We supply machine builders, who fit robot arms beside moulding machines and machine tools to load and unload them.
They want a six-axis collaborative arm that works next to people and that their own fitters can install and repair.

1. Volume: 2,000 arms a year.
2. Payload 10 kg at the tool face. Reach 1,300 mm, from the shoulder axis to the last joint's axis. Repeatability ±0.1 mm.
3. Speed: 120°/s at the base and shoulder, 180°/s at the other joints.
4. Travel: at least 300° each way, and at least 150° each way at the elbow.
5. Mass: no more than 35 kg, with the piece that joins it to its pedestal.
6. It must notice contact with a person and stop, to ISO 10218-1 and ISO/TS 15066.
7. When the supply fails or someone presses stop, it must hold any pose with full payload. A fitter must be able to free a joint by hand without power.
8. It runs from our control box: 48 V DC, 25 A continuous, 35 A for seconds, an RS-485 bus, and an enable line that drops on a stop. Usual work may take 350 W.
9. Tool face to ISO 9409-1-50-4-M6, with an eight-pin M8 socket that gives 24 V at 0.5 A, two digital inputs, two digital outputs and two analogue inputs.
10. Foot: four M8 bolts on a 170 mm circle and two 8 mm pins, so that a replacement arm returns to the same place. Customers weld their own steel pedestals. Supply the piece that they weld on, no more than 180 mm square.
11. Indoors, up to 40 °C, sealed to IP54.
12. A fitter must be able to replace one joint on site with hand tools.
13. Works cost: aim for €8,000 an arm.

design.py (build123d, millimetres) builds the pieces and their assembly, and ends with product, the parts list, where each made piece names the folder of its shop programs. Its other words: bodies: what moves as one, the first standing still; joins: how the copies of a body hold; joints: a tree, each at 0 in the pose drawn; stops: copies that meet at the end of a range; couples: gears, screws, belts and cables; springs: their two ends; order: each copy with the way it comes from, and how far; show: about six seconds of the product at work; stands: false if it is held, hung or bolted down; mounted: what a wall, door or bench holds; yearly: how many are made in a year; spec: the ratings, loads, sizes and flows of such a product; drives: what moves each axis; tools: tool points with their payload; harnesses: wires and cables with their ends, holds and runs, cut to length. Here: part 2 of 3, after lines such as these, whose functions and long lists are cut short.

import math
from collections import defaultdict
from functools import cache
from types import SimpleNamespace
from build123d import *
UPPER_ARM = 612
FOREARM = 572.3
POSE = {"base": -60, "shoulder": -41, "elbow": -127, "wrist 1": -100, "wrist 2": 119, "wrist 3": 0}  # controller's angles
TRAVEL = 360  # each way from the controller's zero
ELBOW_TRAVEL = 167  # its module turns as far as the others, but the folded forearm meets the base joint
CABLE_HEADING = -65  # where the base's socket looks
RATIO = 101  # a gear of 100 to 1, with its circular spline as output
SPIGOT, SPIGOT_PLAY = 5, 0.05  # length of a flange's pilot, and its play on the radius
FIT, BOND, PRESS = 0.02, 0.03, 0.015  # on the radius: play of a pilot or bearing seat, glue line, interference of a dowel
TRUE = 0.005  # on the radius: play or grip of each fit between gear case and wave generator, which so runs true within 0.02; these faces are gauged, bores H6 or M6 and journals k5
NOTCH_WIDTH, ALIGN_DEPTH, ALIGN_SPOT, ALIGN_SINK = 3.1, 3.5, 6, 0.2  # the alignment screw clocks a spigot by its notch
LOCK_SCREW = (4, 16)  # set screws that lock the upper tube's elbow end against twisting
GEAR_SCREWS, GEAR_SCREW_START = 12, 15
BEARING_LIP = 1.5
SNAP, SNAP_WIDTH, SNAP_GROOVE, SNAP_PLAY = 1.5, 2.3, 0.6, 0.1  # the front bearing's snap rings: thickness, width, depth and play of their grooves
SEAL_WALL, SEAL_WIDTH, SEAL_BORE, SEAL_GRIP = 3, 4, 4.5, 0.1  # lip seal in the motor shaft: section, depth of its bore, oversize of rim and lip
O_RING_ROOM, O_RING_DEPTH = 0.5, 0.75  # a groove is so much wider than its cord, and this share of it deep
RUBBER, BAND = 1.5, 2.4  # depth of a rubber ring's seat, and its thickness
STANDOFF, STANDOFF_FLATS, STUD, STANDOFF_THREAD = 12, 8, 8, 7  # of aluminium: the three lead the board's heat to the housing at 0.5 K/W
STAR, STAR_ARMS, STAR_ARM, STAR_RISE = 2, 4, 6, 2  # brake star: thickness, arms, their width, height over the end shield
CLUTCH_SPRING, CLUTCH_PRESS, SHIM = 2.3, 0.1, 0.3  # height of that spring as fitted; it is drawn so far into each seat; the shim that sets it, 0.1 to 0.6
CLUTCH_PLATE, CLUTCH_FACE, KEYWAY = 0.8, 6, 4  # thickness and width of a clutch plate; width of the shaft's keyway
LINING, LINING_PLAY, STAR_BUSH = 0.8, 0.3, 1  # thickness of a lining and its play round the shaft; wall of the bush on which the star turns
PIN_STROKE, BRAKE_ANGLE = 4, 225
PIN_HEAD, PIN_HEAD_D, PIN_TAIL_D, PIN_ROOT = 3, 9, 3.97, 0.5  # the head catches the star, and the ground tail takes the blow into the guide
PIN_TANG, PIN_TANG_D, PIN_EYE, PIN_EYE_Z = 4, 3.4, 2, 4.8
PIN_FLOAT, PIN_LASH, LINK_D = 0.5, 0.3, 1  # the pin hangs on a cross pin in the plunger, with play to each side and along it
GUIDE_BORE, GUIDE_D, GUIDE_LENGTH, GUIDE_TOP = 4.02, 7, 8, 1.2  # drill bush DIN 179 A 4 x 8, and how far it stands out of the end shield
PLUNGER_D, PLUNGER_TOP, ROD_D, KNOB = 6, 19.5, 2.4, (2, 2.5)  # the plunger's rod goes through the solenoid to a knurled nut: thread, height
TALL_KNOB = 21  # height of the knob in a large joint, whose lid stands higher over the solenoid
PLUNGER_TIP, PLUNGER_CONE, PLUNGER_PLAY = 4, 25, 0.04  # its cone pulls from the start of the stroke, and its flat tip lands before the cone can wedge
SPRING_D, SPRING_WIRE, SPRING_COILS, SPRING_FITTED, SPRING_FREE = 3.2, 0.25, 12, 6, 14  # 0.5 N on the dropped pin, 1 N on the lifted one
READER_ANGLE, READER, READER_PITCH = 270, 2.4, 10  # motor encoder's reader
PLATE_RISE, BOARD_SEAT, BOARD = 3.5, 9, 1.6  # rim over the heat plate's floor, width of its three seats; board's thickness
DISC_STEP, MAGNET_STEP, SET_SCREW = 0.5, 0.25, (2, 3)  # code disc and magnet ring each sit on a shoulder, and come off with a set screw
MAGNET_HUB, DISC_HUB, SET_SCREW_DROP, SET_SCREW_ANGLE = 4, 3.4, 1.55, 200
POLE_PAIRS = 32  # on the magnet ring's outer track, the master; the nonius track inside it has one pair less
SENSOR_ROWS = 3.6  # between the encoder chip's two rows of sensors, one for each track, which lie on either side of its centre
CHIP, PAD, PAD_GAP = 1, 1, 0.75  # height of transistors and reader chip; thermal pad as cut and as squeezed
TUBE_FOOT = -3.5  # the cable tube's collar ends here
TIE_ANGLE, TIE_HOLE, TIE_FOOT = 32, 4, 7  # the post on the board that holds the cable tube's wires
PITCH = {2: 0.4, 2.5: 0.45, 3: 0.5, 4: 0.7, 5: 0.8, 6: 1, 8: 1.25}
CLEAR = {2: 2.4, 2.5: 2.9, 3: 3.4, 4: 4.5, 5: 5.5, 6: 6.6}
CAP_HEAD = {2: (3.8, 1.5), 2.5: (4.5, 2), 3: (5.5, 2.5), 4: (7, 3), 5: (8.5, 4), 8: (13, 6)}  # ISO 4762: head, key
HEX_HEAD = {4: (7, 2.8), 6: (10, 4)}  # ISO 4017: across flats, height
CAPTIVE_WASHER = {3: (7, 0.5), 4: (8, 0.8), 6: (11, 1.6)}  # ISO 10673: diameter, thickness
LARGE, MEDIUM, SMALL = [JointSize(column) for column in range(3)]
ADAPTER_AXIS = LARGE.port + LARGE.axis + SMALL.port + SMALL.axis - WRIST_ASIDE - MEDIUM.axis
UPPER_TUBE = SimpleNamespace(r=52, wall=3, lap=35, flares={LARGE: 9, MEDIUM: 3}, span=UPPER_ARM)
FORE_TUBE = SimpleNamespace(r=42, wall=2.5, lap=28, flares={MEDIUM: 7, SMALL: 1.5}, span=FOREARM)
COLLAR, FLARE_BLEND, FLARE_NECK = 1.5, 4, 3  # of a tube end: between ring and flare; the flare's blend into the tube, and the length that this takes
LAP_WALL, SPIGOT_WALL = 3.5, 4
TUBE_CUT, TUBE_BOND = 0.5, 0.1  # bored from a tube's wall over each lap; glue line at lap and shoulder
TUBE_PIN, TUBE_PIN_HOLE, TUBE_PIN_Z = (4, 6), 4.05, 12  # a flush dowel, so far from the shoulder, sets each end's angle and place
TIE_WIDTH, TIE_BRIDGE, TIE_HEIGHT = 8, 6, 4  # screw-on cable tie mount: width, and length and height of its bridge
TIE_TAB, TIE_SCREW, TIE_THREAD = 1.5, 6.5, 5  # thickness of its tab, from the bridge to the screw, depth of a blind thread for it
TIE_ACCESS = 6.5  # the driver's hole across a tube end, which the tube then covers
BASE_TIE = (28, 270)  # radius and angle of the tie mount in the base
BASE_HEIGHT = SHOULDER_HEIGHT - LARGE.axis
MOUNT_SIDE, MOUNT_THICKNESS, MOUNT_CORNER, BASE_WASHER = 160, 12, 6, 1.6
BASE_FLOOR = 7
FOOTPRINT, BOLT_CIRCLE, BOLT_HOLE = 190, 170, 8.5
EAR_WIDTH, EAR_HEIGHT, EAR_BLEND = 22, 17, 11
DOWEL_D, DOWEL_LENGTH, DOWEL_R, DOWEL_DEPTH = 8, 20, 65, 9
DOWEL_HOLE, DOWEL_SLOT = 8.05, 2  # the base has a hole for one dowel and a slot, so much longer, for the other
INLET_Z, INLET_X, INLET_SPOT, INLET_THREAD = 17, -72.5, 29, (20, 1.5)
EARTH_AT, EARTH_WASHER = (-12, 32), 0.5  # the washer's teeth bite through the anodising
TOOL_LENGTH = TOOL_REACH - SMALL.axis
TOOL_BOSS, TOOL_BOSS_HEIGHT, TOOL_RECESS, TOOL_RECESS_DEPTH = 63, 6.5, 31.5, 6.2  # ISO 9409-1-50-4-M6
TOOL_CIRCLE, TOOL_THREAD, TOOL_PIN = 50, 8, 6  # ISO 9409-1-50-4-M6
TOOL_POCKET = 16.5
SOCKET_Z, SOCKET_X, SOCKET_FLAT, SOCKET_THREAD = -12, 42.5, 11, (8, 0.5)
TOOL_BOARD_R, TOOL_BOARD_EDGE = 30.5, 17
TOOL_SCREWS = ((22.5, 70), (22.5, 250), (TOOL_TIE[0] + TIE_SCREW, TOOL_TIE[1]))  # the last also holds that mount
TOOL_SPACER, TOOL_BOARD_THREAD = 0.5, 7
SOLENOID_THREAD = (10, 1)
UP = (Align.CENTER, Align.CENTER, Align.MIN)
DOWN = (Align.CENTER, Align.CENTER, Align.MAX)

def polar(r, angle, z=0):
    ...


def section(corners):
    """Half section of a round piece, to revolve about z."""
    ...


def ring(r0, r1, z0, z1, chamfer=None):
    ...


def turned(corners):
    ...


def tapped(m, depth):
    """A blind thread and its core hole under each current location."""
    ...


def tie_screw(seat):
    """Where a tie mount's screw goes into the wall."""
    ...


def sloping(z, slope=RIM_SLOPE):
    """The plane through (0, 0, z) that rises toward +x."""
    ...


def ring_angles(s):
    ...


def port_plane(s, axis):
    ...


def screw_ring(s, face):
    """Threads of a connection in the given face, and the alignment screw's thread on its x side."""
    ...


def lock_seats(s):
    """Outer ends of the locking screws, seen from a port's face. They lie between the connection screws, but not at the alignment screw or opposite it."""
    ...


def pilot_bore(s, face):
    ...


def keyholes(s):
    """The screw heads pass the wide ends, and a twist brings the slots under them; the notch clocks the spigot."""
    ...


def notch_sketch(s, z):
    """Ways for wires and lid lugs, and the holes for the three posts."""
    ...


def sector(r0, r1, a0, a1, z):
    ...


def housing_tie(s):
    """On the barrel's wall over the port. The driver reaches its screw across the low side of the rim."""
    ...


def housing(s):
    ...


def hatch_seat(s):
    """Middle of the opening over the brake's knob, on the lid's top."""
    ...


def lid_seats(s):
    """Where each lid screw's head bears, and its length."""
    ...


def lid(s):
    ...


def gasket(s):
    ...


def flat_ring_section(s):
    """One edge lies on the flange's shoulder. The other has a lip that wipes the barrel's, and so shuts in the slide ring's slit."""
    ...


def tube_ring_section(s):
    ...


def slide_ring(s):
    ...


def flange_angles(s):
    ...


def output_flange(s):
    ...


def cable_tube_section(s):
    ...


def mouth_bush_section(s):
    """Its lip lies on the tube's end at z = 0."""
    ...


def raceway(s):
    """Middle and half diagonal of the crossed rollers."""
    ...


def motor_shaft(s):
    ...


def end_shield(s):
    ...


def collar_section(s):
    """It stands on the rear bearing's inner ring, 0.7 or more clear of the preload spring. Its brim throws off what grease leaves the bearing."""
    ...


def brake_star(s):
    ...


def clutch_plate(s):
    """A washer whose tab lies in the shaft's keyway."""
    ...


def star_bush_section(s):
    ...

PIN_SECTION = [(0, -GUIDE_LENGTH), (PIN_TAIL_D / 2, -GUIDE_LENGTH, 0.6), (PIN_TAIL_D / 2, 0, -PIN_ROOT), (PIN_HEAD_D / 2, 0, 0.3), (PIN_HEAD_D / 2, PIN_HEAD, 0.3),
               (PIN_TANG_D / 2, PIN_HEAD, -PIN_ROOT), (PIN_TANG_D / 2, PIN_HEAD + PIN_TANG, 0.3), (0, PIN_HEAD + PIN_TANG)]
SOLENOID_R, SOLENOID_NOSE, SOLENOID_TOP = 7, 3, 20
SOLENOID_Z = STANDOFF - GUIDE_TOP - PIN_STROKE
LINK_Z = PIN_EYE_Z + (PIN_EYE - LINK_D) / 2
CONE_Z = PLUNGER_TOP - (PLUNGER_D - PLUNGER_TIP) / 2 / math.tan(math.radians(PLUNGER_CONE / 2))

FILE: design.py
KNOB_Z = SOLENOID_Z + SOLENOID_TOP + PIN_STROKE + 2 * PIN_LASH


def make_brake_pin():
    with BuildPart() as part:
        revolve(section(PIN_SECTION), Axis.Z)
        with Locations(Location((0, 0, PIN_EYE_Z), (0, 90, 0))):
            Hole(PIN_EYE / 2)
    return part.part


def make_brake_pin_guide():
    bore, r = GUIDE_BORE / 2, GUIDE_D / 2
    return turned([(bore, -GUIDE_LENGTH), (r, -GUIDE_LENGTH, 0.5), (r, 0), (bore, 0, -0.8)])


def make_solenoid_plunger():
    hole, end, floor, r, (m, nut) = PIN_TANG_D / 2 + PIN_FLOAT, PIN_HEAD + PIN_LASH, PIN_HEAD + PIN_TANG + 1, PLUNGER_D / 2, KNOB
    with BuildPart() as part:
        revolve(section([(hole, end), (r, end), (r, CONE_Z), (PLUNGER_TIP / 2, PLUNGER_TOP), (ROD_D / 2, PLUNGER_TOP), (ROD_D / 2, KNOB_Z), (m / 2, KNOB_Z),
                         (m / 2, KNOB_Z + nut, 0.2), (0, KNOB_Z + nut), (0, floor), (hole, floor)]), Axis.Z)
        with Locations(Location((0, 0, LINK_Z), (0, 90, 0))):
            Hole(LINK_D / 2)
    return part.part


def make_brake_spring():
    return turned(ring(SPRING_D / 2 - SPRING_WIRE, SPRING_D / 2, 0, SPRING_FITTED))


def make_brake_solenoid():
    """Tubular, with a threaded nose, a hollow cone for its pole and a hole for the plunger's rod."""
    bore, core, nose, pocket, rod = PLUNGER_D / 2 + PLUNGER_PLAY, PLUNGER_TOP - SOLENOID_Z, SOLENOID_THREAD[0] / 2, SPRING_D / 2 + 0.15, ROD_D / 2 + 0.1
    return turned([(bore, 0, 0.3), (nose, 0, 0.5), (nose, SOLENOID_NOSE), (SOLENOID_R, SOLENOID_NOSE), (SOLENOID_R, SOLENOID_TOP, 0.8), (rod, SOLENOID_TOP),
                   (rod, core + SPRING_FITTED), (pocket, core + SPRING_FITTED), (pocket, core), (PLUNGER_TIP / 2 + PLUNGER_PLAY, core), (bore, CONE_Z - SOLENOID_Z)])


def set_screw_seat(shaft_r, top):
    """In the hub of a code ring that ends at that height."""
    return Location((shaft_r + SET_SCREW[1], 0, top - SET_SCREW_DROP), (0, 90, 0))


def disc_screw(s):
    return set_screw_seat(s.rear.inner - DISC_STEP - TRUE, s.disc_z + DISC_HUB)


def magnet_screw(s):
    return set_screw_seat(s.steady.inner - MAGNET_STEP, s.tube_top)


def code_ring(bore, r, z, thickness, screw):
    hub, top = screw.position.X, screw.position.Z + SET_SCREW_DROP
    with BuildPart() as part:
        revolve(section([(bore, z), (r, z), (r, z + thickness), (hub, z + thickness), (hub, top, 0.3), (bore, top)]), Axis.Z)
        with Locations(screw):
            Cylinder(SET_SCREW[0] / 2, SET_SCREW[1] + 1, align=DOWN, mode=Mode.SUBTRACT)
    return part.part


def code_disc(s):
    return code_ring(s.rear.inner - DISC_STEP, s.disc_r, s.disc_z, 0.8, disc_screw(s))


def magnet_ring(s):
    return code_ring(s.steady.inner - MAGNET_STEP + FIT, s.magnet_r, s.magnet_z, 1.2, magnet_screw(s))


def reader_screws(s):
    return [(Rot(0, 0, READER_ANGLE) * Pos(s.disc_r + 3, y * READER_PITCH / 2, s.plate_z - READER)).position for y in (-1, 1)]


def make_motor_encoder_reader():
    """Reflective optical head; its origin lies between its screws, on the heat plate."""
    with BuildPart() as part:
        with BuildSketch():
            with Locations((-1.75, 0)):
                RectangleRounded(9.5, READER_PITCH + 5, 1)
            with GridLocations(1, READER_PITCH, 1, 2):
                Circle(CLEAR[2] / 2, mode=Mode.SUBTRACT)
        extrude(amount=-READER)
    return part.part


def reader_name(s):
    return "Wrist output encoder reader" if s is SMALL else "Output encoder reader"


def make_output_encoder_reader():
    with BuildPart() as part:
        Box(5, 5, CHIP, align=UP)
    return part.part


def plate_section(s):
    seat, lip, top = s.steady.outer + FIT, s.steady.outer - 1.5, s.board_z - 0.5
    return [(lip, s.plate_z, 0.3), (s.plate_r, s.plate_z, 0.3), (s.plate_r, s.board_z, 0.3), (s.plate_r - s.land, s.board_z), (s.plate_r - s.land, top),
            (seat, top, 0.4), (seat, top - s.steady.width), (lip, top - s.steady.width)]


def rim_gaps(s):
    """Where the heat plate's rim is lowered: from, to and height. Three board seats and the transistors' land stay."""
    seat = math.degrees(BOARD_SEAT / 2 / s.post_r)
    lows = [(s.posts[0] + seat, s.pad_arc[0]), (s.pad_arc[1], s.posts[1] - seat)] + [(a + seat, a + 120 - seat) for a in s.posts[1:]]
    return [(*s.pad_arc, s.board_z - CHIP - PAD_GAP)] + [(a0, a1, s.plate_floor) for a0, a1 in lows if a1 - a0 > 1]


def heat_plate(s):
    with BuildPart() as part:
        revolve(section(plate_section(s)), Axis.Z)
        revolve(section(ring(s.hub_r, s.plate_r - s.land, s.plate_floor, s.board_z)), Axis.Z, mode=Mode.SUBTRACT)
        for a0, a1, z in rim_gaps(s):
            extrude(sector(s.plate_r - s.land - 1, s.plate_r + 1, a0, a1, z), PLATE_RISE, dir=(0, 0, 1), mode=Mode.SUBTRACT)
        extrude(notch_sketch(s, s.plate_z), 10, mode=Mode.SUBTRACT)
        with Locations(polar(s.pin_r, BRAKE_ANGLE, s.plate_z + SOLENOID_NOSE)):
            Cylinder(SOLENOID_R + 0.25, 3, align=UP, mode=Mode.SUBTRACT)
            Hole(SOLENOID_THREAD[0] / 2)
        with Locations(*reader_screws(s)):
            Hole(1)
    return part.part


def thermal_pad(s):
    with BuildPart() as part:
        extrude(sector(s.plate_r - s.land + 0.3, s.plate_r - 0.5, s.pad_arc[0] + 0.5, s.pad_arc[1], 0), PAD, dir=(0, 0, 1))
    return part.part


def board_sketch(s):
    with BuildSketch() as sketch:
        Circle(s.plate_r)
        Circle(s.steady.inner + 0.5, mode=Mode.SUBTRACT)
        add(notch_sketch(s, 0), mode=Mode.SUBTRACT)
        with Locations(polar(s.pin_r, BRAKE_ANGLE)):
            Circle(SOLENOID_R + 0.5, mode=Mode.SUBTRACT)
        with Locations(polar(s.tie_r, TIE_ANGLE)):
            Circle(TIE_HOLE / 2, mode=Mode.SUBTRACT)
    return sketch.sketch


def drive_board(s):
    with BuildPart() as part:
        extrude(board_sketch(s), BOARD)
    return part.part


# ================================================================ tubes, base and tool flange
def shoulder_of(tube, s):
    return s.roof + 1 + COLLAR + tube.flares[s] + FLARE_NECK


def lap_bore(tube):
    return tube.r - tube.wall - LAP_WALL


def bore_start(tube, s):
    """Where a tube end's bore has come to the lap's size."""
    return s.roof + 1 + abs(lap_bore(tube) - s.pilot_r + SPIGOT_WALL)


def tube_length(tube):
    return tube.span - sum(s.port + shoulder_of(tube, s) + TUBE_BOND for s in tube.flares)


def tube_end_section(tube, s):
    """Spigot, keyhole plate, spanner gap, flared collar and the lap that is bonded into the tube."""
    pilot, seat, lap, z = s.pilot_r - SPIGOT_PLAY, s.r - RUBBER, tube.r - tube.wall + TUBE_CUT - TUBE_BOND, shoulder_of(tube, s)
    near, far = s.pilot_r - SPIGOT_WALL, lap_bore(tube)
    return [(near, -SPIGOT, 1), (pilot, -SPIGOT, 0.5), (pilot, 0), (s.face_r, 0), (s.face_r, s.bright), (seat, s.bright), (seat, s.lip), (s.neck_r, s.lip), (s.neck_r, s.roof),
            (seat, s.roof), (seat, s.roof + 1), (s.face_r, s.roof + 1), (s.face_r, s.roof + 1 + COLLAR), (tube.r, z - FLARE_NECK, -FLARE_BLEND), (tube.r, z),
            (lap, z), (lap, z + tube.lap, 1), (far, z + tube.lap, 1), (far, bore_start(tube, s)), (near, s.roof + 1)]


def tube_pin_seat(tube, s):
    """On the tube's skin, seen from the end of that size. Both dowels lie on one side of the tube."""
    side = 1 if s is next(iter(tube.flares)) else -1
    return Location((0, side * tube.r, shoulder_of(tube, s) + TUBE_PIN_Z), (-90 * side, 0, 0))


def tube_tie(tube, s):
    return Location((-lap_bore(tube), 0, bore_start(tube, s) + TIE_SCREW), (0, 90, 180))


def tube_end(tube, s):
    with BuildPart() as part:
        revolve(section(tube_end_section(tube, s)), Axis.Z)
        keyholes(s)
        with Locations(tube_pin_seat(tube, s)):
            Cylinder(TUBE_PIN[0] / 2 - PRESS, 10, align=DOWN, mode=Mode.SUBTRACT)
        with Locations(tie_screw(tube_tie(tube, s))):
            Cylinder(1.5, 4 * LAP_WALL, mode=Mode.SUBTRACT)
            with Locations((0, 0, tube.r)):
                Cylinder(TIE_ACCESS / 2, tube.r, align=UP, mode=Mode.SUBTRACT)
        if tube is UPPER_TUBE and s is MEDIUM:
            with Locations(*lock_seats(s)):
                Box(LOCK_SCREW[0] + 0.4, LOCK_SCREW[0] + 0.1, 2 * (s.face_r - s.pilot_r + SPIGOT_WALL + 1), mode=Mode.SUBTRACT)
    return part.part


def link_tube_section(tube):
    raw, end, depth = tube.r - tube.wall, tube_length(tube), tube.lap + 1
    bored = raw + TUBE_CUT
    return [(bored, 0, 0.5), (tube.r, 0), (tube.r, end), (bored, end, 0.5), (bored, end - depth), (raw, end - depth - 1), (raw, depth + 1), (bored, depth)]


def tube_pin_holes(tube):
    z = TUBE_PIN_Z - TUBE_BOND
    return [(0, tube.r, z), (0, tube.r, tube_length(tube) - z)]


def link_tube(tube):
    with BuildPart() as part:
        revolve(section(link_tube_section(tube)), Axis.Z)
        with Locations(*[Location(hole, (-90, 0, 0)) for hole in tube_pin_holes(tube)]):
            Hole(TUBE_PIN_HOLE / 2, tube.wall + 1)
    return part.part


def foot_sketch():
    with BuildSketch() as sketch:
        Circle(LARGE.face_r)
        for angle in (45, 135):
            SlotOverall(FOOTPRINT, EAR_WIDTH, rotation=angle)
        fillet(sketch.vertices().filter_by(lambda v: abs(math.hypot(v.X, v.Y) - LARGE.face_r) < 0.1 and abs(v.Y) > 1), EAR_BLEND)
    return sketch.sketch


def mount_sketch():
    with BuildSketch() as sketch:
        RectangleRounded(MOUNT_SIDE, MOUNT_SIDE, MOUNT_CORNER)
    return sketch.sketch


def make_mounting_plate():
    """The top of the pedestal, to which it is welded on site; the pedestal is left out"""
    with BuildPart() as part:
        extrude(mount_sketch(), MOUNT_THICKNESS)
        rims = part.edges().group_by(Axis.Z)
        chamfer([*rims[0], *rims[-1]], 1)
        with PolarLocations(BOLT_CIRCLE / 2, 4, 45):
            Hole(4)
        with PolarLocations(DOWEL_R, 2, 90):
            Hole(DOWEL_D / 2 - PRESS)
    return part.part


def floor_tie(r, angle, z):
    """Its screw lies outward."""
    return Rot(0, 0, angle) * Pos(r, 0, z)


def make_base_flange():
    top = Plane.XY.offset(BASE_HEIGHT)
    with BuildPart() as part:
        extrude(foot_sketch(), EAR_HEIGHT)
        Cylinder(LARGE.face_r, BASE_HEIGHT, align=UP)
        with Locations(top):
            Cylinder(LARGE.pilot_r, BASE_HEIGHT - BASE_FLOOR, align=DOWN, mode=Mode.SUBTRACT)
        pilot_bore(LARGE, top)
        screw_ring(LARGE, top)
        with PolarLocations(BOLT_CIRCLE / 2, 4, 45):
            Hole(BOLT_HOLE / 2)
        with Locations((0, DOWEL_R)):
            Cylinder(DOWEL_HOLE / 2, DOWEL_DEPTH, align=UP, mode=Mode.SUBTRACT)
            Cylinder(DOWEL_HOLE / 2 - 0.1, DOWEL_DEPTH + 1, align=UP, mode=Mode.SUBTRACT)
        with BuildSketch():
            with Locations((0, -DOWEL_R)):
                SlotCenterToCenter(DOWEL_SLOT, DOWEL_HOLE, rotation=90)
        extrude(amount=DOWEL_DEPTH, mode=Mode.SUBTRACT)
        with Locations(Location((INLET_X, 0, INLET_Z), (0, -90, 0))):
            Cylinder(INLET_SPOT / 2, 5, align=UP, mode=Mode.SUBTRACT)
            Cylinder(INLET_THREAD[0] / 2, 20, align=DOWN, mode=Mode.SUBTRACT)
        with Locations(EARTH_AT):
            Hole(2)
        with Locations(tie_screw(floor_tie(*BASE_TIE, BASE_FLOOR))):
            Hole(1.5)
    return part.part


def tool_flange_section():
    s, face, boss, recess = SMALL, -TOOL_LENGTH, TOOL_BOSS / 2, TOOL_RECESS / 2
    return [(0, face + TOOL_RECESS_DEPTH), (recess, face + TOOL_RECESS_DEPTH), (recess, face, 0.5), (boss, face, 0.5), (boss, face + TOOL_BOSS_HEIGHT),
            (s.face_r, face + TOOL_BOSS_HEIGHT, 2.5), (s.face_r, 0, 0.3), (s.pilot_r, 0, 0.4), (s.pilot_r, -TOOL_POCKET), (0, -TOOL_POCKET)]


def make_tool_flange():
    with BuildPart() as part:
        revolve(section(tool_flange_section()), Axis.Z)
        screw_ring(SMALL, Plane.XY)
        with Locations(Location((0, 0, -TOOL_LENGTH), (180, 0, 0))):
            with PolarLocations(TOOL_CIRCLE / 2, 4, 45):
                tapped(6, TOOL_THREAD)
            with Locations((TOOL_CIRCLE / 2, 0)):
                Cylinder(TOOL_PIN / 2, TOOL_RECESS_DEPTH, align=DOWN, mode=Mode.SUBTRACT)
                Cylinder(TOOL_PIN / 2 - 0.1, TOOL_RECESS_DEPTH + 1, align=DOWN, mode=Mode.SUBTRACT)
        with Locations(*[polar(*spot, -TOOL_POCKET) for spot in TOOL_SCREWS]):
            tapped(3, TOOL_BOARD_THREAD)
        with Locations(Location((SOCKET_X, 0, SOCKET_Z), (0, 90, 0))):
            Box(SOCKET_FLAT, 40, 5, align=UP, mode=Mode.SUBTRACT)
            Cylinder(SOCKET_THREAD[0] / 2, 12, align=DOWN, mode=Mode.SUBTRACT)
    return part.part


def tool_board_sketch():
    with BuildSketch() as sketch:
        Circle(TOOL_BOARD_R)
        with Locations((TOOL_BOARD_EDGE, 0)):
            Rectangle(TOOL_BOARD_R, 2 * TOOL_BOARD_R, align=(Align.MIN, Align.CENTER), mode=Mode.SUBTRACT)
        with Locations(*[polar(*spot) for spot in TOOL_SCREWS]):
            Circle(CLEAR[3] / 2, mode=Mode.SUBTRACT)
    return sketch.sketch


def make_tool_board():
    with BuildPart() as part:
        extrude(tool_board_sketch(), BOARD)
    return part.part


# ================================================================ standard parts
def make_tool_socket():
    """M8 with eight pins, IEC 61076-2-104."""
    with BuildPart() as part:
        revolve(section([(0, -7), (4, -7, 0.4), (4, 0), (5, 0), (5, 1.5, 0.3), (4, 1.5), (4, 9, 0.4), (3.2, 9), (3.2, 3), (0, 3)]), Axis.Z)
        with Locations((0, 0, 3), *[polar(2, k * 360 / 7, 3) for k in range(7)]):
            Cylinder(0.3, 5, align=UP)
    return part.part


INLET_REAR, INLET_HEX, PLUG_END = 10, 5, 90
INLET_PIN_R, INLET_PIN_START = 5, 0  # circle of its six contacts


def make_base_socket():
    """M23 receptacle with an M20 x 1.5 rear thread."""
    with BuildPart() as part:
        revolve(section([(0, -INLET_REAR), (10, -INLET_REAR, 0.8), (10, 0), (11.5, 0), (11.5, 20, 0.6), (0, 20)]), Axis.Z)
        with BuildSketch():
            RegularPolygon(12, 6, major_radius=False)
        extrude(amount=INLET_HEX)
    return part.part


def make_arm_plug():
    """M23 cable plug: coupling nut, body and gland."""
    with BuildPart() as part:
        revolve(section([(0, 20), (11.5, 20), (11.5, 10), (13.2, 10, 0.6), (13.2, 27, 1), (11, 27), (11, 30), (12, 30, 0.5), (12, PLUG_END - 14, 1.5), (9, PLUG_END - 14), (9, PLUG_END, 2.5), (0, PLUG_END)]), Axis.Z)
        with BuildSketch(Plane.XY.offset(PLUG_END - 11)):
            RegularPolygon(10.5, 6, major_radius=False)
        extrude(amount=7)
    return part.part


def shank(m, length):
    return [(0, -length), (m / 2, -length, 0.12 * min(m, 5)), (m / 2, 0)]


def cap_screw(m, length):
    head, key = CAP_HEAD[m]
    with BuildPart() as part:
        revolve(section(shank(m, length) + [(head / 2, 0), (head / 2, m, 0.08 * m), (0, m)]), Axis.Z)
        with BuildSketch(Plane.XY.offset(m)):
            RegularPolygon(key / 2, 6, major_radius=False)
        extrude(amount=-0.55 * m, mode=Mode.SUBTRACT)
    return part.part


def hex_screw(m, length):
    """With its captive washer, which bears on z = 0."""
    (flats, height), (washer, thickness) = HEX_HEAD[m], CAPTIVE_WASHER[m]
    with BuildPart() as part:
        revolve(section(shank(m, length - thickness) + [(washer / 2, 0), (washer / 2, thickness), (0, thickness)]), Axis.Z)
        with BuildSketch(Plane.XY.offset(thickness)):
            RegularPolygon(flats / 2, 6, major_radius=False)
        extrude(amount=height)
    return part.part


def make_encoder_set_screw():
    with BuildPart() as part:
        revolve(section(shank(*SET_SCREW) + [(0, 0)]), Axis.Z)
        with BuildSketch():
            RegularPolygon(0.45, 6, major_radius=False)
        extrude(amount=-1.2, mode=Mode.SUBTRACT)
    return part.part


def make_locking_screw():
    with BuildPart() as part:
        revolve(section(shank(*LOCK_SCREW) + [(0, 0)]), Axis.Z)
        with BuildSketch():
            RegularPolygon(1, 6, major_radius=False)
        extrude(amount=-2.5, mode=Mode.SUBTRACT)
    return part.part


def pan_screw(length):
    """ISO 7045 M3."""
    with BuildPart() as part:
        revolve(section(shank(3, length) + [(2.8, 0), (2.8, 1.1), (2.4, 1.9), (1.6, 2.4), (0, 2.4)]), Axis.Z)
        with BuildSketch(Plane.XY.offset(2.4)):
            Rectangle(3, 0.7)
            Rectangle(0.7, 3)
        extrude(amount=-1.5, mode=Mode.SUBTRACT)
    return part.part


def button_screw(length):
    """ISO 7380 M3."""
    with BuildPart() as part:
        revolve(section(shank(3, length) + [(2.85, 0), (2.85, 0.25), (2.2, 1.1), (1.3, 1.65), (0, 1.65)]), Axis.Z)
        with BuildSketch(Plane.XY.offset(1.65)):
            RegularPolygon(1, 6, major_radius=False)
        extrude(amount=-1.1, mode=Mode.SUBTRACT)
    return part.part


def o_ring(bore, cord):
    """Drawn round, into its groove's floor and the face over it."""
    with BuildPart() as part:
        Torus((bore + cord) / 2, cord / 2)
    return part.part


def lid_screw(length):
    """With its sealing washer, which bears on z = 0."""
    washer, thickness = CAPTIVE_WASHER[3]
    with BuildPart() as part:
        Cylinder(washer / 2, thickness, align=UP)
        with Locations((0, 0, thickness)):
            add(pan_screw(length))
    return part.part


def dowel(d, length):
    return turned([(0, 0), (d / 2, 0, 0.1 * d), (d / 2, length, 0.1 * d), (0, length)])


def tie_mount(bore_r=None):
    """A bridge for the tie, and a tab for the screw. In a bore the screw draws it down to the wall."""
    with BuildPart() as part:
        with BuildSketch():
            Rectangle(TIE_SCREW, TIE_WIDTH, align=(Align.MIN, Align.CENTER))
            with Locations((TIE_SCREW, 0)):
                Circle(TIE_WIDTH / 2)
                Circle(CLEAR[3] / 2, mode=Mode.SUBTRACT)
        extrude(amount=TIE_TAB)
        Box(TIE_BRIDGE, TIE_WIDTH, TIE_HEIGHT, align=UP)
        with Locations((0, 0, TIE_TAB)):
            Box(3, TIE_WIDTH, 1.3, align=UP, mode=Mode.SUBTRACT)
        if bore_r:
            with Locations((0, 0, bore_r)):
                Cylinder(bore_r, 4 * TIE_WIDTH, rotation=(0, -90, 0), mode=Mode.INTERSECT)
    return part.part


def tie_post(height):
    """Its barb snaps through the board, and the tie goes through its head."""
    neck, stem = TIE_HOLE / 2 - 0.05, 2.25
    with BuildPart() as part:
        revolve(section([(0, -BOARD - 2.5), (1.2, -BOARD - 2.5), (neck + 0.45, -BOARD), (neck, -BOARD), (neck, 0), (TIE_FOOT / 2, 0), (TIE_FOOT / 2, 1), (stem, 2),
                         (stem, height - 3), (0, height - 3)]), Axis.Z)
        with Locations((0, 0, height)):
            Box(6, TIE_FOOT, TIE_HEIGHT, align=DOWN)
        with Locations((0, 0, height - 1.1)):
            Box(3, TIE_FOOT, 1.4, align=DOWN, mode=Mode.SUBTRACT)
        Box(TIE_FOOT, 1.4, 2 * BOARD + 1, align=DOWN, mode=Mode.SUBTRACT)
    return part.part


def make_brake_release_knob():
    """Without its knurl"""
    m, height = KNOB
    return turned([(m / 2, 0), (2.25, 0), (2.25, 0.5), (4.5, 0.5, 0.2), (4.5, height, 0.2), (m / 2, height)])


def make_tall_release_knob():
    """Without its knurl"""
    m, top = KNOB[0], TALL_KNOB
    core = (m - PITCH[m]) / 2
    return turned([(m / 2, 0), (2.5, 0, 0.2), (2.5, top - 6), (4.5, top - 6, 0.2), (4.5, top, 0.3), (0, top), (0, 5), (core, 5), (core, 4), (m / 2, 4)])


def make_standoff():
    with BuildPart() as part:
        revolve(section(shank(3, STUD) + [(0, 0)]), Axis.Z)
        with BuildSketch():
            RegularPolygon(STANDOFF_FLATS / 2, 6, major_radius=False)
        extrude(amount=STANDOFF)
        with Locations((0, 0, STANDOFF)):
            Hole(1.5, STANDOFF_THREAD)
    return part.part


# ================================================================ the made pieces of each size
def make_large_housing():
    return housing(LARGE)


def make_medium_housing():
    return housing(MEDIUM)


def make_small_housing():
    return housing(SMALL)


def make_large_lid():
    return lid(LARGE)


def make_medium_lid():
    return lid(MEDIUM)


def make_small_lid():
    return lid(SMALL)


def make_large_gasket():
    return gasket(LARGE)


def make_medium_gasket():
    return gasket(MEDIUM)


def make_small_gasket():
    return gasket(SMALL)


def make_large_flat_ring():
    return turned(flat_ring_section(LARGE))


def make_medium_flat_ring():
    return turned(flat_ring_section(MEDIUM))


def make_small_flat_ring():
    return turned(flat_ring_section(SMALL))


def make_large_tube_ring():
    return turned(tube_ring_section(LARGE))


def make_medium_tube_ring():
    return turned(tube_ring_section(MEDIUM))


def make_small_tube_ring():
    return turned(tube_ring_section(SMALL))


def make_large_slide_ring():
    return slide_ring(LARGE)


def make_medium_slide_ring():
    return slide_ring(MEDIUM)


def make_small_slide_ring():
    return slide_ring(SMALL)


def make_large_output_flange():
    return output_flange(LARGE)


def make_medium_output_flange():
    return output_flange(MEDIUM)


def make_small_output_flange():
    return output_flange(SMALL)


def make_large_cable_tube():
    return turned(cable_tube_section(LARGE))


def make_medium_cable_tube():
    return turned(cable_tube_section(MEDIUM))


def make_small_cable_tube():
    return turned(cable_tube_section(SMALL))


def make_large_motor_shaft():
    return motor_shaft(LARGE)


def make_medium_motor_shaft():
    return motor_shaft(MEDIUM)


def make_small_motor_shaft():
    return motor_shaft(SMALL)


def make_large_end_shield():
    return end_shield(LARGE)


def make_medium_end_shield():
    return end_shield(MEDIUM)


def make_small_end_shield():
    return end_shield(SMALL)


def make_large_brake_collar():
    return turned(collar_section(LARGE))


def make_medium_brake_collar():
    return turned(collar_section(MEDIUM))


def make_small_brake_collar():
    return turned(collar_section(SMALL))


def make_large_brake_star():
    return brake_star(LARGE)


def make_medium_brake_star():
    return brake_star(MEDIUM)


def make_small_brake_star():
    return brake_star(SMALL)


def make_large_clutch_plate():
    return clutch_plate(LARGE)


def make_medium_clutch_plate():
    return clutch_plate(MEDIUM)


def make_small_clutch_plate():
    return clutch_plate(SMALL)


def make_large_star_bush():
    return turned(star_bush_section(LARGE))


def make_medium_star_bush():
    return turned(star_bush_section(MEDIUM))


def make_small_star_bush():
    return turned(star_bush_section(SMALL))


def make_large_mouth_bush():
    return turned(mouth_bush_section(LARGE))

def make_medium_mouth_bush():
    return turned(mouth_bush_section(MEDIUM))


def make_small_mouth_bush():
    return turned(mouth_bush_section(SMALL))


def make_large_heat_plate():
    return heat_plate(LARGE)


def make_medium_heat_plate():
    return heat_plate(MEDIUM)


def make_small_heat_plate():
    return heat_plate(SMALL)


def make_large_thermal_pad():
    return thermal_pad(LARGE)


def make_medium_thermal_pad():
    return thermal_pad(MEDIUM)


def make_small_thermal_pad():
    return thermal_pad(SMALL)


def make_large_drive_board():
    return drive_board(LARGE)


def make_medium_drive_board():
    return drive_board(MEDIUM)


def make_small_drive_board():
    return drive_board(SMALL)


def make_upper_tube():
    return link_tube(UPPER_TUBE)


def make_forearm_tube():
    return link_tube(FORE_TUBE)


def make_upper_shoulder_end():
    return tube_end(UPPER_TUBE, LARGE)


def make_upper_elbow_end():
    return tube_end(UPPER_TUBE, MEDIUM)


def make_forearm_elbow_end():
    return tube_end(FORE_TUBE, MEDIUM)


def make_forearm_wrist_end():
    return tube_end(FORE_TUBE, SMALL)


# ================================================================ where everything stands
def point(frame, *xyz):
    return [round(v, 4) for v in (frame * Pos(*xyz)).position]


def way(frame, *xyz):
    return [round(v, 7) for v in (frame * Pos(*xyz)).position - frame.position]


def turn(angle):
    return Rot(0, 0, angle)


def port(s, axis=None):
    return port_plane(s, axis or s.axis).location


MOUNT = turn(CABLE_HEADING + 180)
BASE = MOUNT * Pos(0, 0, MOUNT_THICKNESS)
BASE_TOP = BASE * Pos(0, 0, BASE_HEIGHT)
FRAME_1 = BASE_TOP * turn(POSE["base"])
FRAME_2 = FRAME_1 * port(LARGE) * turn(POSE["shoulder"] + 90)
FRAME_3 = FRAME_2 * Pos(UPPER_ARM, 0, LARGE.axis - MEDIUM.axis) * turn(180)
OUTPUT_3 = FRAME_3 * turn(POSE["elbow"])
ADAPTER = OUTPUT_3 * Rot(0, 180, 0)
FRAME_4 = ADAPTER * Pos(FOREARM, 0, ADAPTER_AXIS - SMALL.axis) * turn(180)
FRAME_5 = FRAME_4 * turn(270 - POSE["wrist 1"]) * port(SMALL).inverse()
FRAME_6 = FRAME_5 * turn(-POSE["wrist 2"]) * port(SMALL).inverse()
TOOL = FRAME_6 * turn(-POSE["wrist 3"])
INLET = BASE * Location((INLET_X, 0, INLET_Z), (0, -90, 0))
SOCKET = TOOL * Location((SOCKET_X, 0, SOCKET_Z), (0, 90, 0))

# Base and shoulder stand on their output flanges and turn their housings; the others turn their flanges.
JOINTS = [SimpleNamespace(name=name, s=s, frame=frame, output=output, case=case, flange=flange, sense=sense) for name, s, frame, output, case, flange, sense in (
    ("base", LARGE, FRAME_1, BASE_TOP, "link 1", "foot", 1),
    ("shoulder", LARGE, FRAME_2, FRAME_1 * port(LARGE), "link 2", "link 1", 1),
    ("elbow", MEDIUM, FRAME_3, OUTPUT_3, "link 2", "link 3", 1),
    ("wrist 1", SMALL, FRAME_4, FRAME_5 * port(SMALL), "link 3", "link 4", -1),
    ("wrist 2", SMALL, FRAME_5, FRAME_6 * port(SMALL), "link 4", "link 5", -1),
    ("wrist 3", SMALL, FRAME_6, TOOL, "link 5", "link 6", -1))]
LINKS = ["foot"] + [f"link {k}" for k in range(1, 7)]

# Ratings: joint N m without end and at peak, degrees a second, motor N m and phase amps without end, gear's rated N m.
# A joint gives three quarters of its motor's torque times the ratio. The gears bear 281, 140 and 51 N m on average, 433, 204 and 70 at each start and stop,
# and 841, 369 and 143 for the moment of an emergency stop.
# The amps are rms of a sine drive. At 0.2, 0.133 and 0.133 N m/A each motor makes 35 V between its leads at full speed, of the 44 V that its bridge gives.
RATINGS = {LARGE: (270, 330, 120, 3.6, 18, 178), MEDIUM: (120, 150, 180, 1.6, 12, 87), SMALL: (45, 56, 180, 0.6, 4.5, 31)}
# Amps without end: from the control box to the elbow, in the forearm, and beyond wrist 1. Each is also the fuse at the outlet of that size's board.
FEEDS = {LARGE: 25, MEDIUM: 8, SMALL: 5}
# Grams: flexspline, outer race, inner race, circular spline, seal, wave generator, stator, windings, rotor.
GRAMS = {LARGE: (210, 1080, 830, 440, 6, 500, 425, 250, 240), MEDIUM: (125, 520, 400, 190, 4, 200, 190, 170, 110), SMALL: (68, 235, 170, 66, 3, 60, 115, 45, 54)}

BRIGHT, WROUGHT, CAST = "aluminium", "aluminium 6061-T6", "aluminium A356"  # the foundry heat treats the castings to T6, which is no step here
GREY, BLUE, STAINLESS = "#77787a paint", "#86bfe4 plastic", "stainless steel"

pieces, places, joins, order = {}, defaultdict(list), [], []
bodies = defaultdict(list, {link: [] for link in LINKS})
joints, couples, drives, springs, stops, harnesses = [], [], [], [], [], []


def place(name, body, frame):
    """One more copy of a piece; gives its name."""
    places[name].append(frame)
    bodies[body].append(f"{name}-{len(places[name])}")
    return bodies[body][-1]


def made(name, body, frame, material=WROUGHT, finish=BRIGHT, **more):
    pieces[name] = {"folder": name.lower().replace(" ", "_"), "material": material, "finish": finish, **more}
    return place(name, body, frame)


def bought(name, body, frame, what, **more):
    pieces[name] = {"bought": what, **more}
    return place(name, body, frame)


def screws(name, body, standard, size, frames, **more):
    """The lids' screws have a locking patch. All others but the earth's go in with thread locker, which also seals the through holes."""
    return [bought(name, body, frame, f"{standard} M{size[0]}x{size[1]}", **more) for frame in frames]


def thread(male, d, start, end, pitch=None):
    return {"male": male, "d": d, "pitch": pitch or PITCH[d], "from": list(start), "to": list(end)}


def set_screw_thread(seat):
    return [thread(False, SET_SCREW[0], point(seat, 0, 0, 0), point(seat, 0, 0, -SET_SCREW[1]))]


def special_screws(name, body, kind, size, frames, washer=0, **more):
    """Screws that come with a washer or a seal under the head."""
    m, length = size
    return screws(name, body, kind, size, frames, grams=round(m * m * (length + 2.5 * m) / 180, 1), threads=[thread(True, m, (0, 0, 0), (0, 0, washer - length))], **more)


def step(copies, frame, side, travel=60, **more):
    """These copies come along the frame's z, from that side."""
    return {"put": copies if isinstance(copies, list) else [copies], "from": way(frame, 0, 0, side), "travel": travel, **more}


def group(name, *steps):
    order.append({"group": name, "steps": list(steps)})
    return "@" + name


def ball_bearing(b, inner_body, outer_body, frame):
    """The larger ones have C3 clearance, as the warm aluminium shaft widens their inner rings."""
    what = f"BEARING {b.code}" if b.inner < 15 else f"thin section bearing {2 * b.inner:g} x {2 * b.outer:g} x {b.width}, radial, sealed, {b.code}, clearance C3"
    more = {} if b.inner < 15 else {"material": "bearing steel", "finish": "ground steel", "grams": round(0.8 * b.inner)}
    return [bought(f"Bearing {b.code} {ring_name} ring", body, frame, what, **more) for ring_name, body in (("inner", inner_body), ("outer", outer_body))]


def build_motor(j):
    """Stator bonded in the housing; rotor on its shaft. The front bearing goes into the warmed housing with retaining compound, and the shaft is pressed through it,
    with the inner ring backed from the gear's side. Shoulders and snap rings take the gear's thrust both ways, 207 N and 120 N at peak torque. In a wrist the outer ring needs none:
    the preload spring's 90 N keep it on its lip against 66 N. The rear bearing floats in the end shield."""
    s, at, size = j.s, j.frame, j.s.name
    motor = f"frameless torque motor {2 * s.stator_r:g} x {s.stack}, bore {2 * s.rotor_r:g}, {RATINGS[s][3]} N m at {RATINGS[s][4]} A, 48 V"
    iron, copper, magnets = GRAMS[s][6:]
    j.housing = made(f"{size} housing", j.case, at, CAST, GREY)
    j.stator = bought(f"{size} stator", j.case, at, motor, material="laminated silicon steel", finish="steel", grams=iron)
    j.windings = bought(f"{size} windings", j.case, at, motor, material="copper, potted", finish="copper", grams=copper)
    j.rotor = bought(f"{size} rotor", j.spin, at, motor, material="steel ring with neodymium magnets", finish="nickel", grams=magnets)
    j.shaft = made(f"{size} motor shaft", j.spin, at, "aluminium 7075-T6")
    front = ball_bearing(s.front, j.spin, j.case, at * Pos(0, 0, s.seat + BEARING_LIP))
    rear = ball_bearing(s.rear, j.spin, j.case, at * Pos(0, 0, s.rear_z))
    bore, thickness, _, force = s.preload
    preload = bought(f"{size} preload spring", j.case, at * Pos(0, 0, s.rear_top), f"wave spring washer for bearing {s.rear.code}, {2 * s.rear.outer - 0.4:g} x {bore} x {thickness}, {force} N",
                     material="spring steel", finish="bright steel", grams=round(thickness * (s.rear.outer ** 2 - bore ** 2 / 4) / 42, 1), flexible=True)
    seal = bought(f"{size} shaft seal", j.spin, at * Location((0, 0, s.shaft_z + SEAL_BORE), (180, 0, 0)),
                  f"rotary shaft seal {2 * s.steady.inner:g} x {2 * (s.steady.inner + SEAL_WALL):g} x {SEAL_WIDTH}, type A, fkm", material="rubber FKM", finish="brown rubber", grams=1.5)
    steel = {"material": "spring steel", "finish": "blackened steel", "grams": 3.5, "flexible": True}
    under = bought(f"{size} shaft snap ring", j.spin, at * Pos(0, 0, s.seat + BEARING_LIP - SNAP),
                   f"flat wire circlip for a shaft, {2 * s.front.inner:g} x {SNAP}, groove {2 * (s.front.inner - SNAP_GROOVE):g} x {SNAP + SNAP_PLAY:g}", **steel)
    over = [bought(f"{size} bore snap ring", j.case, at * Pos(0, 0, s.floor),
                   f"flat wire circlip for a bore, {2 * s.front.outer:g} x {SNAP}, groove {2 * (s.front.outer + SNAP_GROOVE):g} x {SNAP + SNAP_PLAY:g}", **steel)] if s.boss else []
    j.shield = made(f"{size} end shield", j.case, at)
    posts = [bought("Standoff", j.case, at * Pos(polar(s.post_r, a, s.shield_top)), f"hexagon standoff M3 x {STANDOFF}, {STANDOFF_FLATS} across flats, stud {STUD}", material="aluminium", finish=BRIGHT, grams=1.9,
                    threads=[thread(True, 3, (0, 0, 0), (0, 0, -STUD)), thread(False, 3, (0, 0, STANDOFF), (0, 0, STANDOFF - STANDOFF_THREAD))]) for a in s.posts]
    j.guide = bought("Brake pin guide", j.case, at * Pos(polar(s.pin_r, BRAKE_ANGLE, s.shield_top + GUIDE_TOP)), f"hardened drill bush DIN 179 A 4 x {GUIDE_D} x {GUIDE_LENGTH}",
                     material="hardened steel", finish="ground steel", grams=1.6)
    joins.extend([[j.stator, j.housing, "glue"], [j.rotor, j.shaft, "glue"]])
    joins.extend([*pair, "press"] for pair in ((front[0], j.shaft), (front[1], j.housing), (rear[0], j.shaft), (seal, j.shaft), (j.guide, j.shield)))
    joins.extend([[under, j.shaft, "snap"], *([clip, j.housing, "snap"] for clip in over)])
    shield = group(f"{j.name} shield", {"put": [j.shield]}, step(j.guide, at, 1))
    spindle = group(f"{j.name} spindle", {"put": [j.shaft]}, step(seal, at, -1), step(j.rotor, at, 1, 100), step(rear, at, 1))
    return [{"put": [j.housing]}, *(step(copies, at, 1, 150) for copies in (front, *over, [j.stator, j.windings])), step(spindle, at, 1, 180), step(under, at, -1),
            *(step(copies, at, 1, 120) for copies in (preload, shield, posts))]


def build_gear(j):
    """Strain wave gear with its crossed roller bearing and seal; output flange with the cable tube, which passes the shaft seal under a fitting cone.
    The unit comes sealed between its own rings. An O-ring on each of its faces, the shaft seal and the front bearing's contact seals shut the grease in."""
    s, at, out, size = j.s, j.frame, j.output, j.s.name
    gear = f"high-torque strain wave reducer, hat type {s.gear} with crossed roller bearing, 100 to 1, {RATINGS[s][5]} N m"
    flex, outer, inner, spline, seal, cam = GRAMS[s][:6]
    bite = [thread(False, s.flange_screw[0], polar(s.flange_screw_r, a, s.spline_top), polar(s.flange_screw_r, a, s.spline_top + s.flange_bite + 1.5)) for a in flange_angles(s)]
    unit = [bought(f"{size} flexspline", j.case, at, gear, material="alloy steel", finish="bright steel", grams=flex),
            bought(f"{size} roller bearing outer race", j.case, at, gear, material="bearing steel", finish="ground steel", grams=outer),
            bought(f"{size} roller bearing inner race", j.flange, out, gear, material="bearing steel", finish="ground steel", grams=inner, threads=bite),
            bought(f"{size} circular spline", j.flange, out, gear, material="ductile iron", finish="grey steel", grams=spline),
            bought(f"{size} output seal", j.case, at, gear, material="rubber NBR", finish="black rubber", grams=seal),
            bought(f"{size} wave generator", j.spin, at, gear, material="alloy steel", finish="bright steel", grams=cam)]
    below = Rot(180, 0, 0)
    gear_screws = screws(f"{size} gear screw", j.case, "ISO4762", s.gear_screw, [at * spot * Pos(0, 0, s.race_z) * below for spot in PolarLocations(s.gear_screw_r, GEAR_SCREWS, GEAR_SCREW_START)])
    wave_screws = screws(f"Wave generator screw M{s.wave_screw[0]}", j.spin, "ISO4762", s.wave_screw, [at * spot * Pos(0, 0, s.wave_screw_z) * below for spot in PolarLocations(s.wave_screw_r, 4)])
    j.output_flange, j.tube = made(f"{size} output flange", j.flange, out, "aluminium 7075-T6"), made(f"{size} cable tube", j.flange, out)
    flange_screws = screws(f"{size} flange screw", j.flange, "ISO4762", s.flange_screw, [out * Pos(polar(s.flange_screw_r, a, s.flange_screw_z)) * below for a in flange_angles(s)])
    brim_ring, flange_ring = (bought(f"{size} {name} O-ring", body, frame * Pos(0, 0, face - O_RING_DEPTH * cord / 2), f"ORING {bore}x{cord}", material="rubber NBR", finish="black rubber")
                              for name, body, frame, face, (bore, cord) in (("brim", j.case, at, s.seat, s.brim_o_ring), ("flange", j.flange, out, s.gear_z, s.flange_o_ring)))
    joins.append([j.tube, j.output_flange, "glue"])
    sense, driven = (j.sense, unit[3]) if LINKS.index(j.flange) > LINKS.index(j.case) else (-j.sense, unit[0])
    couples.append({"follows": j.spin, "drive": j.name, "ratio": sense * RATIO, "between": [unit[5], driven], "unit": True})
    output = group(f"{j.name} output", {"put": [j.output_flange]}, step(j.tube, at, -1, 150), step(flange_ring, at, 1, 150))
    reducer = group(f"{j.name} gear", {"put": unit}, step(brim_ring, at, 1))
    return [step(reducer, at, -1), step(gear_screws, at, -1), step(wave_screws, at, -1), step(output, at, -1, 150), step(flange_screws, at, -1)]


def build_brake(j):
    """A wave spring clamps the star between two friction linings and two plates that are keyed to the shaft. With a friction of 0.4 it slips at 4.8, 2.1 or 0.58 N m,
    which is set by the shim under the circlip. The joint so holds 484, 209 or 58 N m: twice what the loaded arm asks, and still 1.45 times at 0.3.
    At 0.5, and with the gear's own friction, a stop loads the gear with 806, 348 or 97 N m, under its momentary limit. Linings worn by 0.2 cost the larger springs a seventh of their force."""
    s, at, size = j.s, j.frame, j.s.name
    d, (turns, strip, free, force) = 2 * s.rear.inner, s.clutch
    collar = made(f"{size} brake collar", j.spin, at, "stainless steel 303", STAINLESS)
    clutch = bought(f"{size} clutch spring", j.spin, at * Pos(0, 0, s.clutch_z - CLUTCH_SPRING - CLUTCH_PRESS),
                    f"nested wave spring washer {d + 0.5 + 2 * s.clutch_strip:g} x {d + 0.5:g}, {turns} turns of {strip}, free height {free}, {force} N at {CLUTCH_SPRING}",
                    material="spring steel", finish="bright steel", grams=round(d * turns * strip * s.clutch_strip / 35, 1), flexible=True)
    plates = [made(f"{size} clutch plate", j.spin, at * Pos(0, 0, z), "spring steel", "blackened steel") for z in (s.clutch_z, s.shim_z - CLUTCH_PLATE)]
    linings = [bought(f"{size} brake lining", j.slip, at * Pos(0, 0, z), f"friction lining for torque limiters, {d + 2 * CLUTCH_FACE:g} x {d + 2 * LINING_PLAY:g} x {LINING}, ground, friction 0.4 dry",
                      material="moulded phenolic friction compound", finish="brown plastic", grams=round(d / 30, 1)) for z in (s.star_z - LINING, s.star_z + STAR)]
    bush = made(f"{size} star bush", j.slip, at * Pos(0, 0, s.star_z), "phosphor bronze", "bronze")
    shim = bought(f"{size} clutch shim", j.spin, at * Pos(0, 0, s.shim_z), f"shim ring {d:g} x {s.shim_d} x {SHIM}, steel, DIN 988", material="steel strip, cold rolled", finish="steel", grams=round(d * d / 560, 1))
    star = made(f"{size} brake star", j.slip, at * Pos(0, 0, s.star_z), "spring steel", "blackened steel")
    clip = bought(f"{size} circlip", j.spin, at, f"shaft circlip DIN 471 {d:g} x {s.circlip[0]}, groove {s.circlip[1]} x {s.circlip[0] + 0.1:g}", material="spring steel", finish="blackened steel", grams=2, flexible=True)
    disc = bought(f"{size} code disc", j.spin, at, f"reflective code disc {2 * s.disc_r:g} on a hub, bore {d - 2 * DISC_STEP:g}, {s.lines} lines", material="aluminium", finish="chrome", grams=3,
                  threads=set_screw_thread(disc_screw(s)))
    grub = screws("Encoder set screw", j.spin, "ISO4026", SET_SCREW, [at * disc_screw(s)])
    joins.extend([[clip, j.shaft, "snap"], *([copy, star, "glue"] for copy in (bush, *linings))])
    # Friction alone takes the star round with the rotor; this hinge turns only when the pin has caught it
    joints.append({"name": j.slip, "type": "hinge", "on": j.spin, "moves": j.slip, "at": point(at, 0, 0, s.star_z), "axis": way(at, 0, 0, 1), "holds_by": [plates[0], linings[0]]})
    wheel = group(f"{j.name} lined star", {"put": [star]}, step(linings[0], at, -1), step(bush, at, 1), step(linings[1], at, 1))
    return [step(copy, at, 1, 100) for copy in (collar, clutch, plates[0], wheel, plates[1], shim, clip, disc)] + [step(grub, at * disc_screw(s), 1, 8)]


def build_catch(j):
    """The brake pin, drawn pulled clear. Only its guide leads it, so that it can't bind on the solenoid. Through the lid's opening, the knob lifts it by hand."""
    s, at = j.s, j.frame
    lifted = at * turn(BRAKE_ANGLE) * Pos(s.pin_r, 0, s.shield_top + GUIDE_TOP + PIN_STROKE)
    solenoid = "tubular pull solenoid actuator with conical pole and non-magnetic through rod 12 V, held at 1.5 W, 14 x 20, stroke 4"
    j.solenoid = bought("Brake solenoid", j.case, lifted * Pos(0, 0, SOLENOID_Z), solenoid, material="steel", finish="zinc steel", grams=15,
                        threads=[thread(True, SOLENOID_THREAD[0], (0, 0, SOLENOID_NOSE), (0, 0, 0), SOLENOID_THREAD[1])])
    plunger = bought("Solenoid plunger", j.catch, lifted, solenoid, material="steel", finish="nickel", grams=3, threads=[thread(True, KNOB[0], (0, 0, KNOB_Z), (0, 0, KNOB_Z + KNOB[1]))])
    if s is LARGE:
        knob = made("Tall release knob", j.catch, lifted * Pos(0, 0, KNOB_Z))
    else:
        knob = bought("Brake release knob", j.catch, lifted * Pos(0, 0, KNOB_Z), f"flat knurled thumb nut M{KNOB[0]}, 9 x {KNOB[1]}", material="brass", finish="nickel", grams=1,
                      threads=[thread(False, KNOB[0], (0, 0, 0), (0, 0, KNOB[1]))])
    pin = made("Brake pin", j.catch, lifted, "steel C45", "steel")
    across = lifted * Location((-PLUNGER_D / 2, 0, LINK_Z), (0, 90, 0))
    link = bought("Plunger cross pin", j.catch, across, f"spring pin ISO 8752 {LINK_D} x {PLUNGER_D}", material="spring steel", finish="blackened steel", grams=0.03)
    spring = made("Brake spring", j.case, lifted * Pos(0, 0, PLUNGER_TOP), "spring steel", "steel")
    joins.append([link, plunger, "press"])
    joints.append({"name": j.catch, "type": "slide", "on": j.case, "moves": j.catch, "at": point(lifted, 0, 0, 0), "axis": way(at, 0, 0, -1), "range": [0, PIN_STROKE]})
    stops.extend([{"joint": j.catch, "at": 0, "between": [plunger, j.solenoid]}, {"joint": j.catch, "at": PIN_STROKE, "between": [pin, j.guide]}])
    springs.append({"copy": spring, "from": [j.catch, point(lifted, 0, 0, PLUNGER_TOP)], "to": [j.case, point(lifted, 0, 0, PLUNGER_TOP + SPRING_FITTED)]})
    # It pulls with 1.2 N for a fifth of a second, and then holds with 3 N at half the voltage
    drives.append({"joint": j.catch, "by": [j.solenoid, plunger], "rated": 1.2, "peak": 3, "speed": 200})
    catch = group(f"{j.name} catch", {"put": [plunger]}, step(pin, at, -1), step(link, across, 1, 10))
    return [step(j.solenoid, at, 1), step(spring, at, -1), step(catch, at, -1), step(knob, at, 1)]


def build_head(j):
    """Heat plate with tube bearing, motor encoder reader and brake solenoid; drive board; output encoder; what guards and holds the wires."""
    s, at, size = j.s, j.frame, j.s.name
    j.plate = made(f"{size} heat plate", j.case, at)
    steady = ball_bearing(s.steady, j.flange, j.case, at * Pos(0, 0, s.board_z - 0.5 - s.steady.width))
    j.reader = bought("Motor encoder reader", j.case, at * turn(READER_ANGLE) * Pos(s.disc_r + 3, 0, s.plate_z), "reflective optical encoder head 3.3 V 20 mA, with leads", material="PBT", finish="black plastic", grams=1)
    reader_set = screws("Reader screw", j.case, "ISO4762", (2, 5), [at * Pos(p) * Rot(180, 0, 0) for p in reader_screws(s)])
    pad = made(f"{size} thermal pad", j.case, at * Pos(0, 0, s.board_z - CHIP - PAD_GAP), "silicone", "grey rubber")
    j.board = made(f"{size} drive board", j.case, at * Pos(0, 0, s.board_z), "FR4", "green")
    kind, pole = s.nonius
    chip = bought(reader_name(s), j.case, at * Pos(0, s.chip_r, s.board_top), f"absolute magnetic nonius encoder chip {kind}, two sensor rows {SENSOR_ROWS} apart, 5 V, DFN 5 x 5",
                  material="epoxy", finish="black plastic", grams=0.1)
    foot = at * turn(TIE_ANGLE) * Pos(s.tie_r, 0, s.board_top)
    post = bought(f"Tie post {s.tie_post}", j.case, foot, f"snap-in cable tie post {s.tie_post} high, for a {TIE_HOLE} mm hole", material="PA6", finish="white plastic", grams=s.tie_post / 40)
    j.post = SimpleNamespace(copy=post, top=foot * Pos(0, 0, s.tie_post))
    length = 16 if s is LARGE else 12
    board_set = screws(f"Board screw M3x{length}", j.case, "ISO4762", (3, length), [at * Pos(polar(s.post_r, a, s.board_top)) for a in s.posts])
    hub, seat = at * turn(SET_SCREW_ANGLE), magnet_screw(s)
    tracks = f"master track of {POLE_PAIRS} pole pairs at radius {s.master_r:.2f} with poles {pole} wide, nonius track of {POLE_PAIRS - 1} at radius {s.nonius_r:.2f}"
    magnet = bought(f"{size} encoder magnet ring", j.flange, hub, f"two-track magnetic code ring {2 * s.magnet_r:g} on a steel hub, {tracks}", material="steel",
                    finish="blackened steel", grams=8, threads=set_screw_thread(seat))
    grub = screws("Encoder set screw", j.flange, "ISO4026", SET_SCREW, [hub * seat])
    bushes = [made(f"{size} mouth bush", j.flange, j.output * mouth, "acetal (POM)", "white plastic") for mouth in (Pos(0, 0, s.tube_top), Location((0, 0, TUBE_FOOT), (180, 0, 0)))]
    j.bush = bushes[1]
    j.saddle = saddle(f"{size} housing", j.case, at * housing_tie(s), 5)
    joins.extend([[steady[1], j.plate, "glue"], [chip, j.board, "solder"], [post, j.board, "snap"], *([bush, j.tube, "press"] for bush in bushes)])
    joins.append([pad, j.plate, "glue"])  # it is only tacky, and the transistors press it on its land
    plate = group(f"{j.name} plate", {"put": [j.plate]}, step(steady, at, 1), step(j.reader, at, -1), step(reader_set, at, -1), *build_catch(j))
    board = group(f"{j.name} board", {"put": [j.board]}, step(chip, at, 1), step(post, at, 1))
    return [{"put": [j.saddle.copy], "path": [way(at, -3, 0, 0), way(at, 0, 0, 60)]}, step(j.saddle.screw, j.saddle.top, 1, 2 * s.r),
            *(step(copies, at, 1, 100) for copies in (plate, pad, board, board_set, magnet)), step(grub, hub * seat, 1, 8), step(bushes[0], at, 1), step(bushes[1], at, -1)]


def connect(s, face, body, incoming, side=1):
    """A keyhole connection at a port's face. The screws are started in the port; `incoming` comes from `side`, over them or, if that is negative, with them, and is twisted home.
    A thin open spanner tightens them through the gap, M6 to 14 N m and M4 to 4.4."""
    m = s.ring_screw[0]
    bolts = special_screws(f"Connection screw M{m}", body, "hexagon screw with captive washer, class 10.9,", s.ring_screw,
                           [face * turn(a) * Pos(s.ring_r, 0, s.lip) * turn(30) for a in ring_angles(s)], CAPTIVE_WASHER[m][1], material="steel", finish="zinc steel")
    if side > 0:
        order.append(step(bolts, face, 1, 30))
    else:
        incoming = group(incoming.strip("@") + " with screws", {"put": [incoming]}, step(bolts, face, 1, 30))
    order.append(step(incoming, face, side, 40, turn={"at": point(face, 0, 0, 0), "axis": way(face, 0, 0, 1), "angle": -side * s.keyhole_turn}))
    across = face * Location((s.face_r - ALIGN_SINK, 0, -ALIGN_DEPTH), (0, 90, 0))
    order.append(step(screws(f"Alignment screw M3x{s.align_length}", body, "ISO7045", (3, s.align_length), [across], finish=STAINLESS), across, 1, 25))


def saddle(name, body, seat, length):
    """A cable tie mount, its screw of that length, and its top, along whose x the wires run."""
    copy = bought(f"{name} tie mount", body, seat, f"screw-on cable tie mount, {TIE_WIDTH} wide, for M3, heat stabilised", material="PA6", finish="white plastic", grams=0.3)
    screw, = screws(f"Tie mount screw M3x{length}", body, "ISO7380", (3, length), [tie_screw(seat) * Pos(0, 0, TIE_TAB)])
    return SimpleNamespace(copy=copy, screw=screw, top=seat * Pos(0, 0, TIE_HEIGHT))


def build_tube(name, tube, body, ends):
    """A tube with its two epoxy-bonded ends, given by name, size and port face; they are dowelled before the glue sets. Gives the group, its tie mounts and its last dowel."""
    (_, near, face), _ = ends
    pipe = made(name, body, face * Pos(0, 0, shoulder_of(tube, near) + TUBE_BOND), "aluminium 6063-T6")
    steps, mounts = [], []
    for (end, s, at), onward in zip(ends, (0, 180)):
        fitting, seat = made(end, body, at), at * tube_pin_seat(tube, s)
        pin = bought("Tube dowel", body, seat * Pos(0, 0, -TUBE_PIN[1]), f"ISO2338 {TUBE_PIN[0]}x{TUBE_PIN[1]}", finish=STAINLESS)
        joins.extend([[fitting, pipe, "glue"], [pin, fitting, "press"]])
        tie = saddle(name, body, at * tube_tie(tube, s), 5)
        tie.top *= turn(onward)
        mounts.append(tie)
        fitted = group(end.lower(), {"put": [fitting]}, {"put": [tie.copy], "path": [way(at, lap_bore(tube), 0, 0), way(at, 0, 0, -90)]}, step(tie.screw, tie.top, 1, 3 * tube.r))
        steps += [step(fitted, at, -1), step(pin, seat, 1, 15)]
    return group(name.lower(), {"put": [pipe]}, *steps), mounts, pin


def close_lid(s, frame, axis, body):
    rim = frame * Pos(0, 0, axis + s.rim)
    order.append(step(made(f"{s.name} gasket", body, rim * sloping(0).location, "foam", "black rubber"), rim, 1, 80))
    cover = made(f"{s.name} lid", body, rim, "PP", BLUE)
    order.append(step(cover, rim, 1, 80))
    order.append(step([special_screws(f"Lid screw M3x{length}", body, "pan head screw with sealing washer and locking patch,", (3, length), [rim * Pos(seat)], CAPTIVE_WASHER[3][1],
                                      material=STAINLESS, finish=STAINLESS)[0] for seat, length in lid_seats(s)], rim, 1))
    stopper = made("Lid plug", body, rim * Pos(hatch_seat(s)), "rubber NBR", "black rubber", flexible=True)
    joins.append([stopper, cover, "snap"])
    order.append(step(stopper, rim, 1))


for j, parent, child in zip(JOINTS, LINKS, LINKS[1:]):
    travel = ELBOW_TRAVEL if j.name == "elbow" else TRAVEL
    joints.append({"name": j.name, "type": "hinge", "on": parent, "moves": child, "at": point(j.frame, 0, 0, raceway(j.s)[1]), "axis": way(j.frame, 0, 0, j.sense),
                   "range": [-travel - POSE[j.name], travel - POSE[j.name]]})
for j in JOINTS:
    j.spin, j.slip, j.catch = f"{j.name} rotor", f"{j.name} brake star", f"{j.name} brake pin"
    joints.append({"name": j.spin, "type": "hinge", "on": j.case, "moves": j.spin, "at": point(j.frame, 0, 0, j.s.stack_z), "axis": way(j.frame, 0, 0, 1)})
    j.module = group(f"{j.name} joint", *build_motor(j), *build_gear(j), *build_brake(j), *build_head(j))
    drives.insert(JOINTS.index(j), {"joint": j.name, "by": [j.stator, j.rotor], **dict(zip(("rated", "peak", "speed"), RATINGS[j.s])), "brake": True})

mount = made("Mounting plate", "foot", MOUNT, "mild steel S235", "#e4e2da paint")
dowels = [bought("Base dowel", "foot", BASE * spot * Pos(0, 0, -MOUNT_THICKNESS), f"ISO2338 {DOWEL_D}x{DOWEL_LENGTH}") for spot in PolarLocations(DOWEL_R, 2, 90)]
joins.extend([pin, mount, "press"] for pin in dowels)
base = made("Base flange", "foot", BASE)
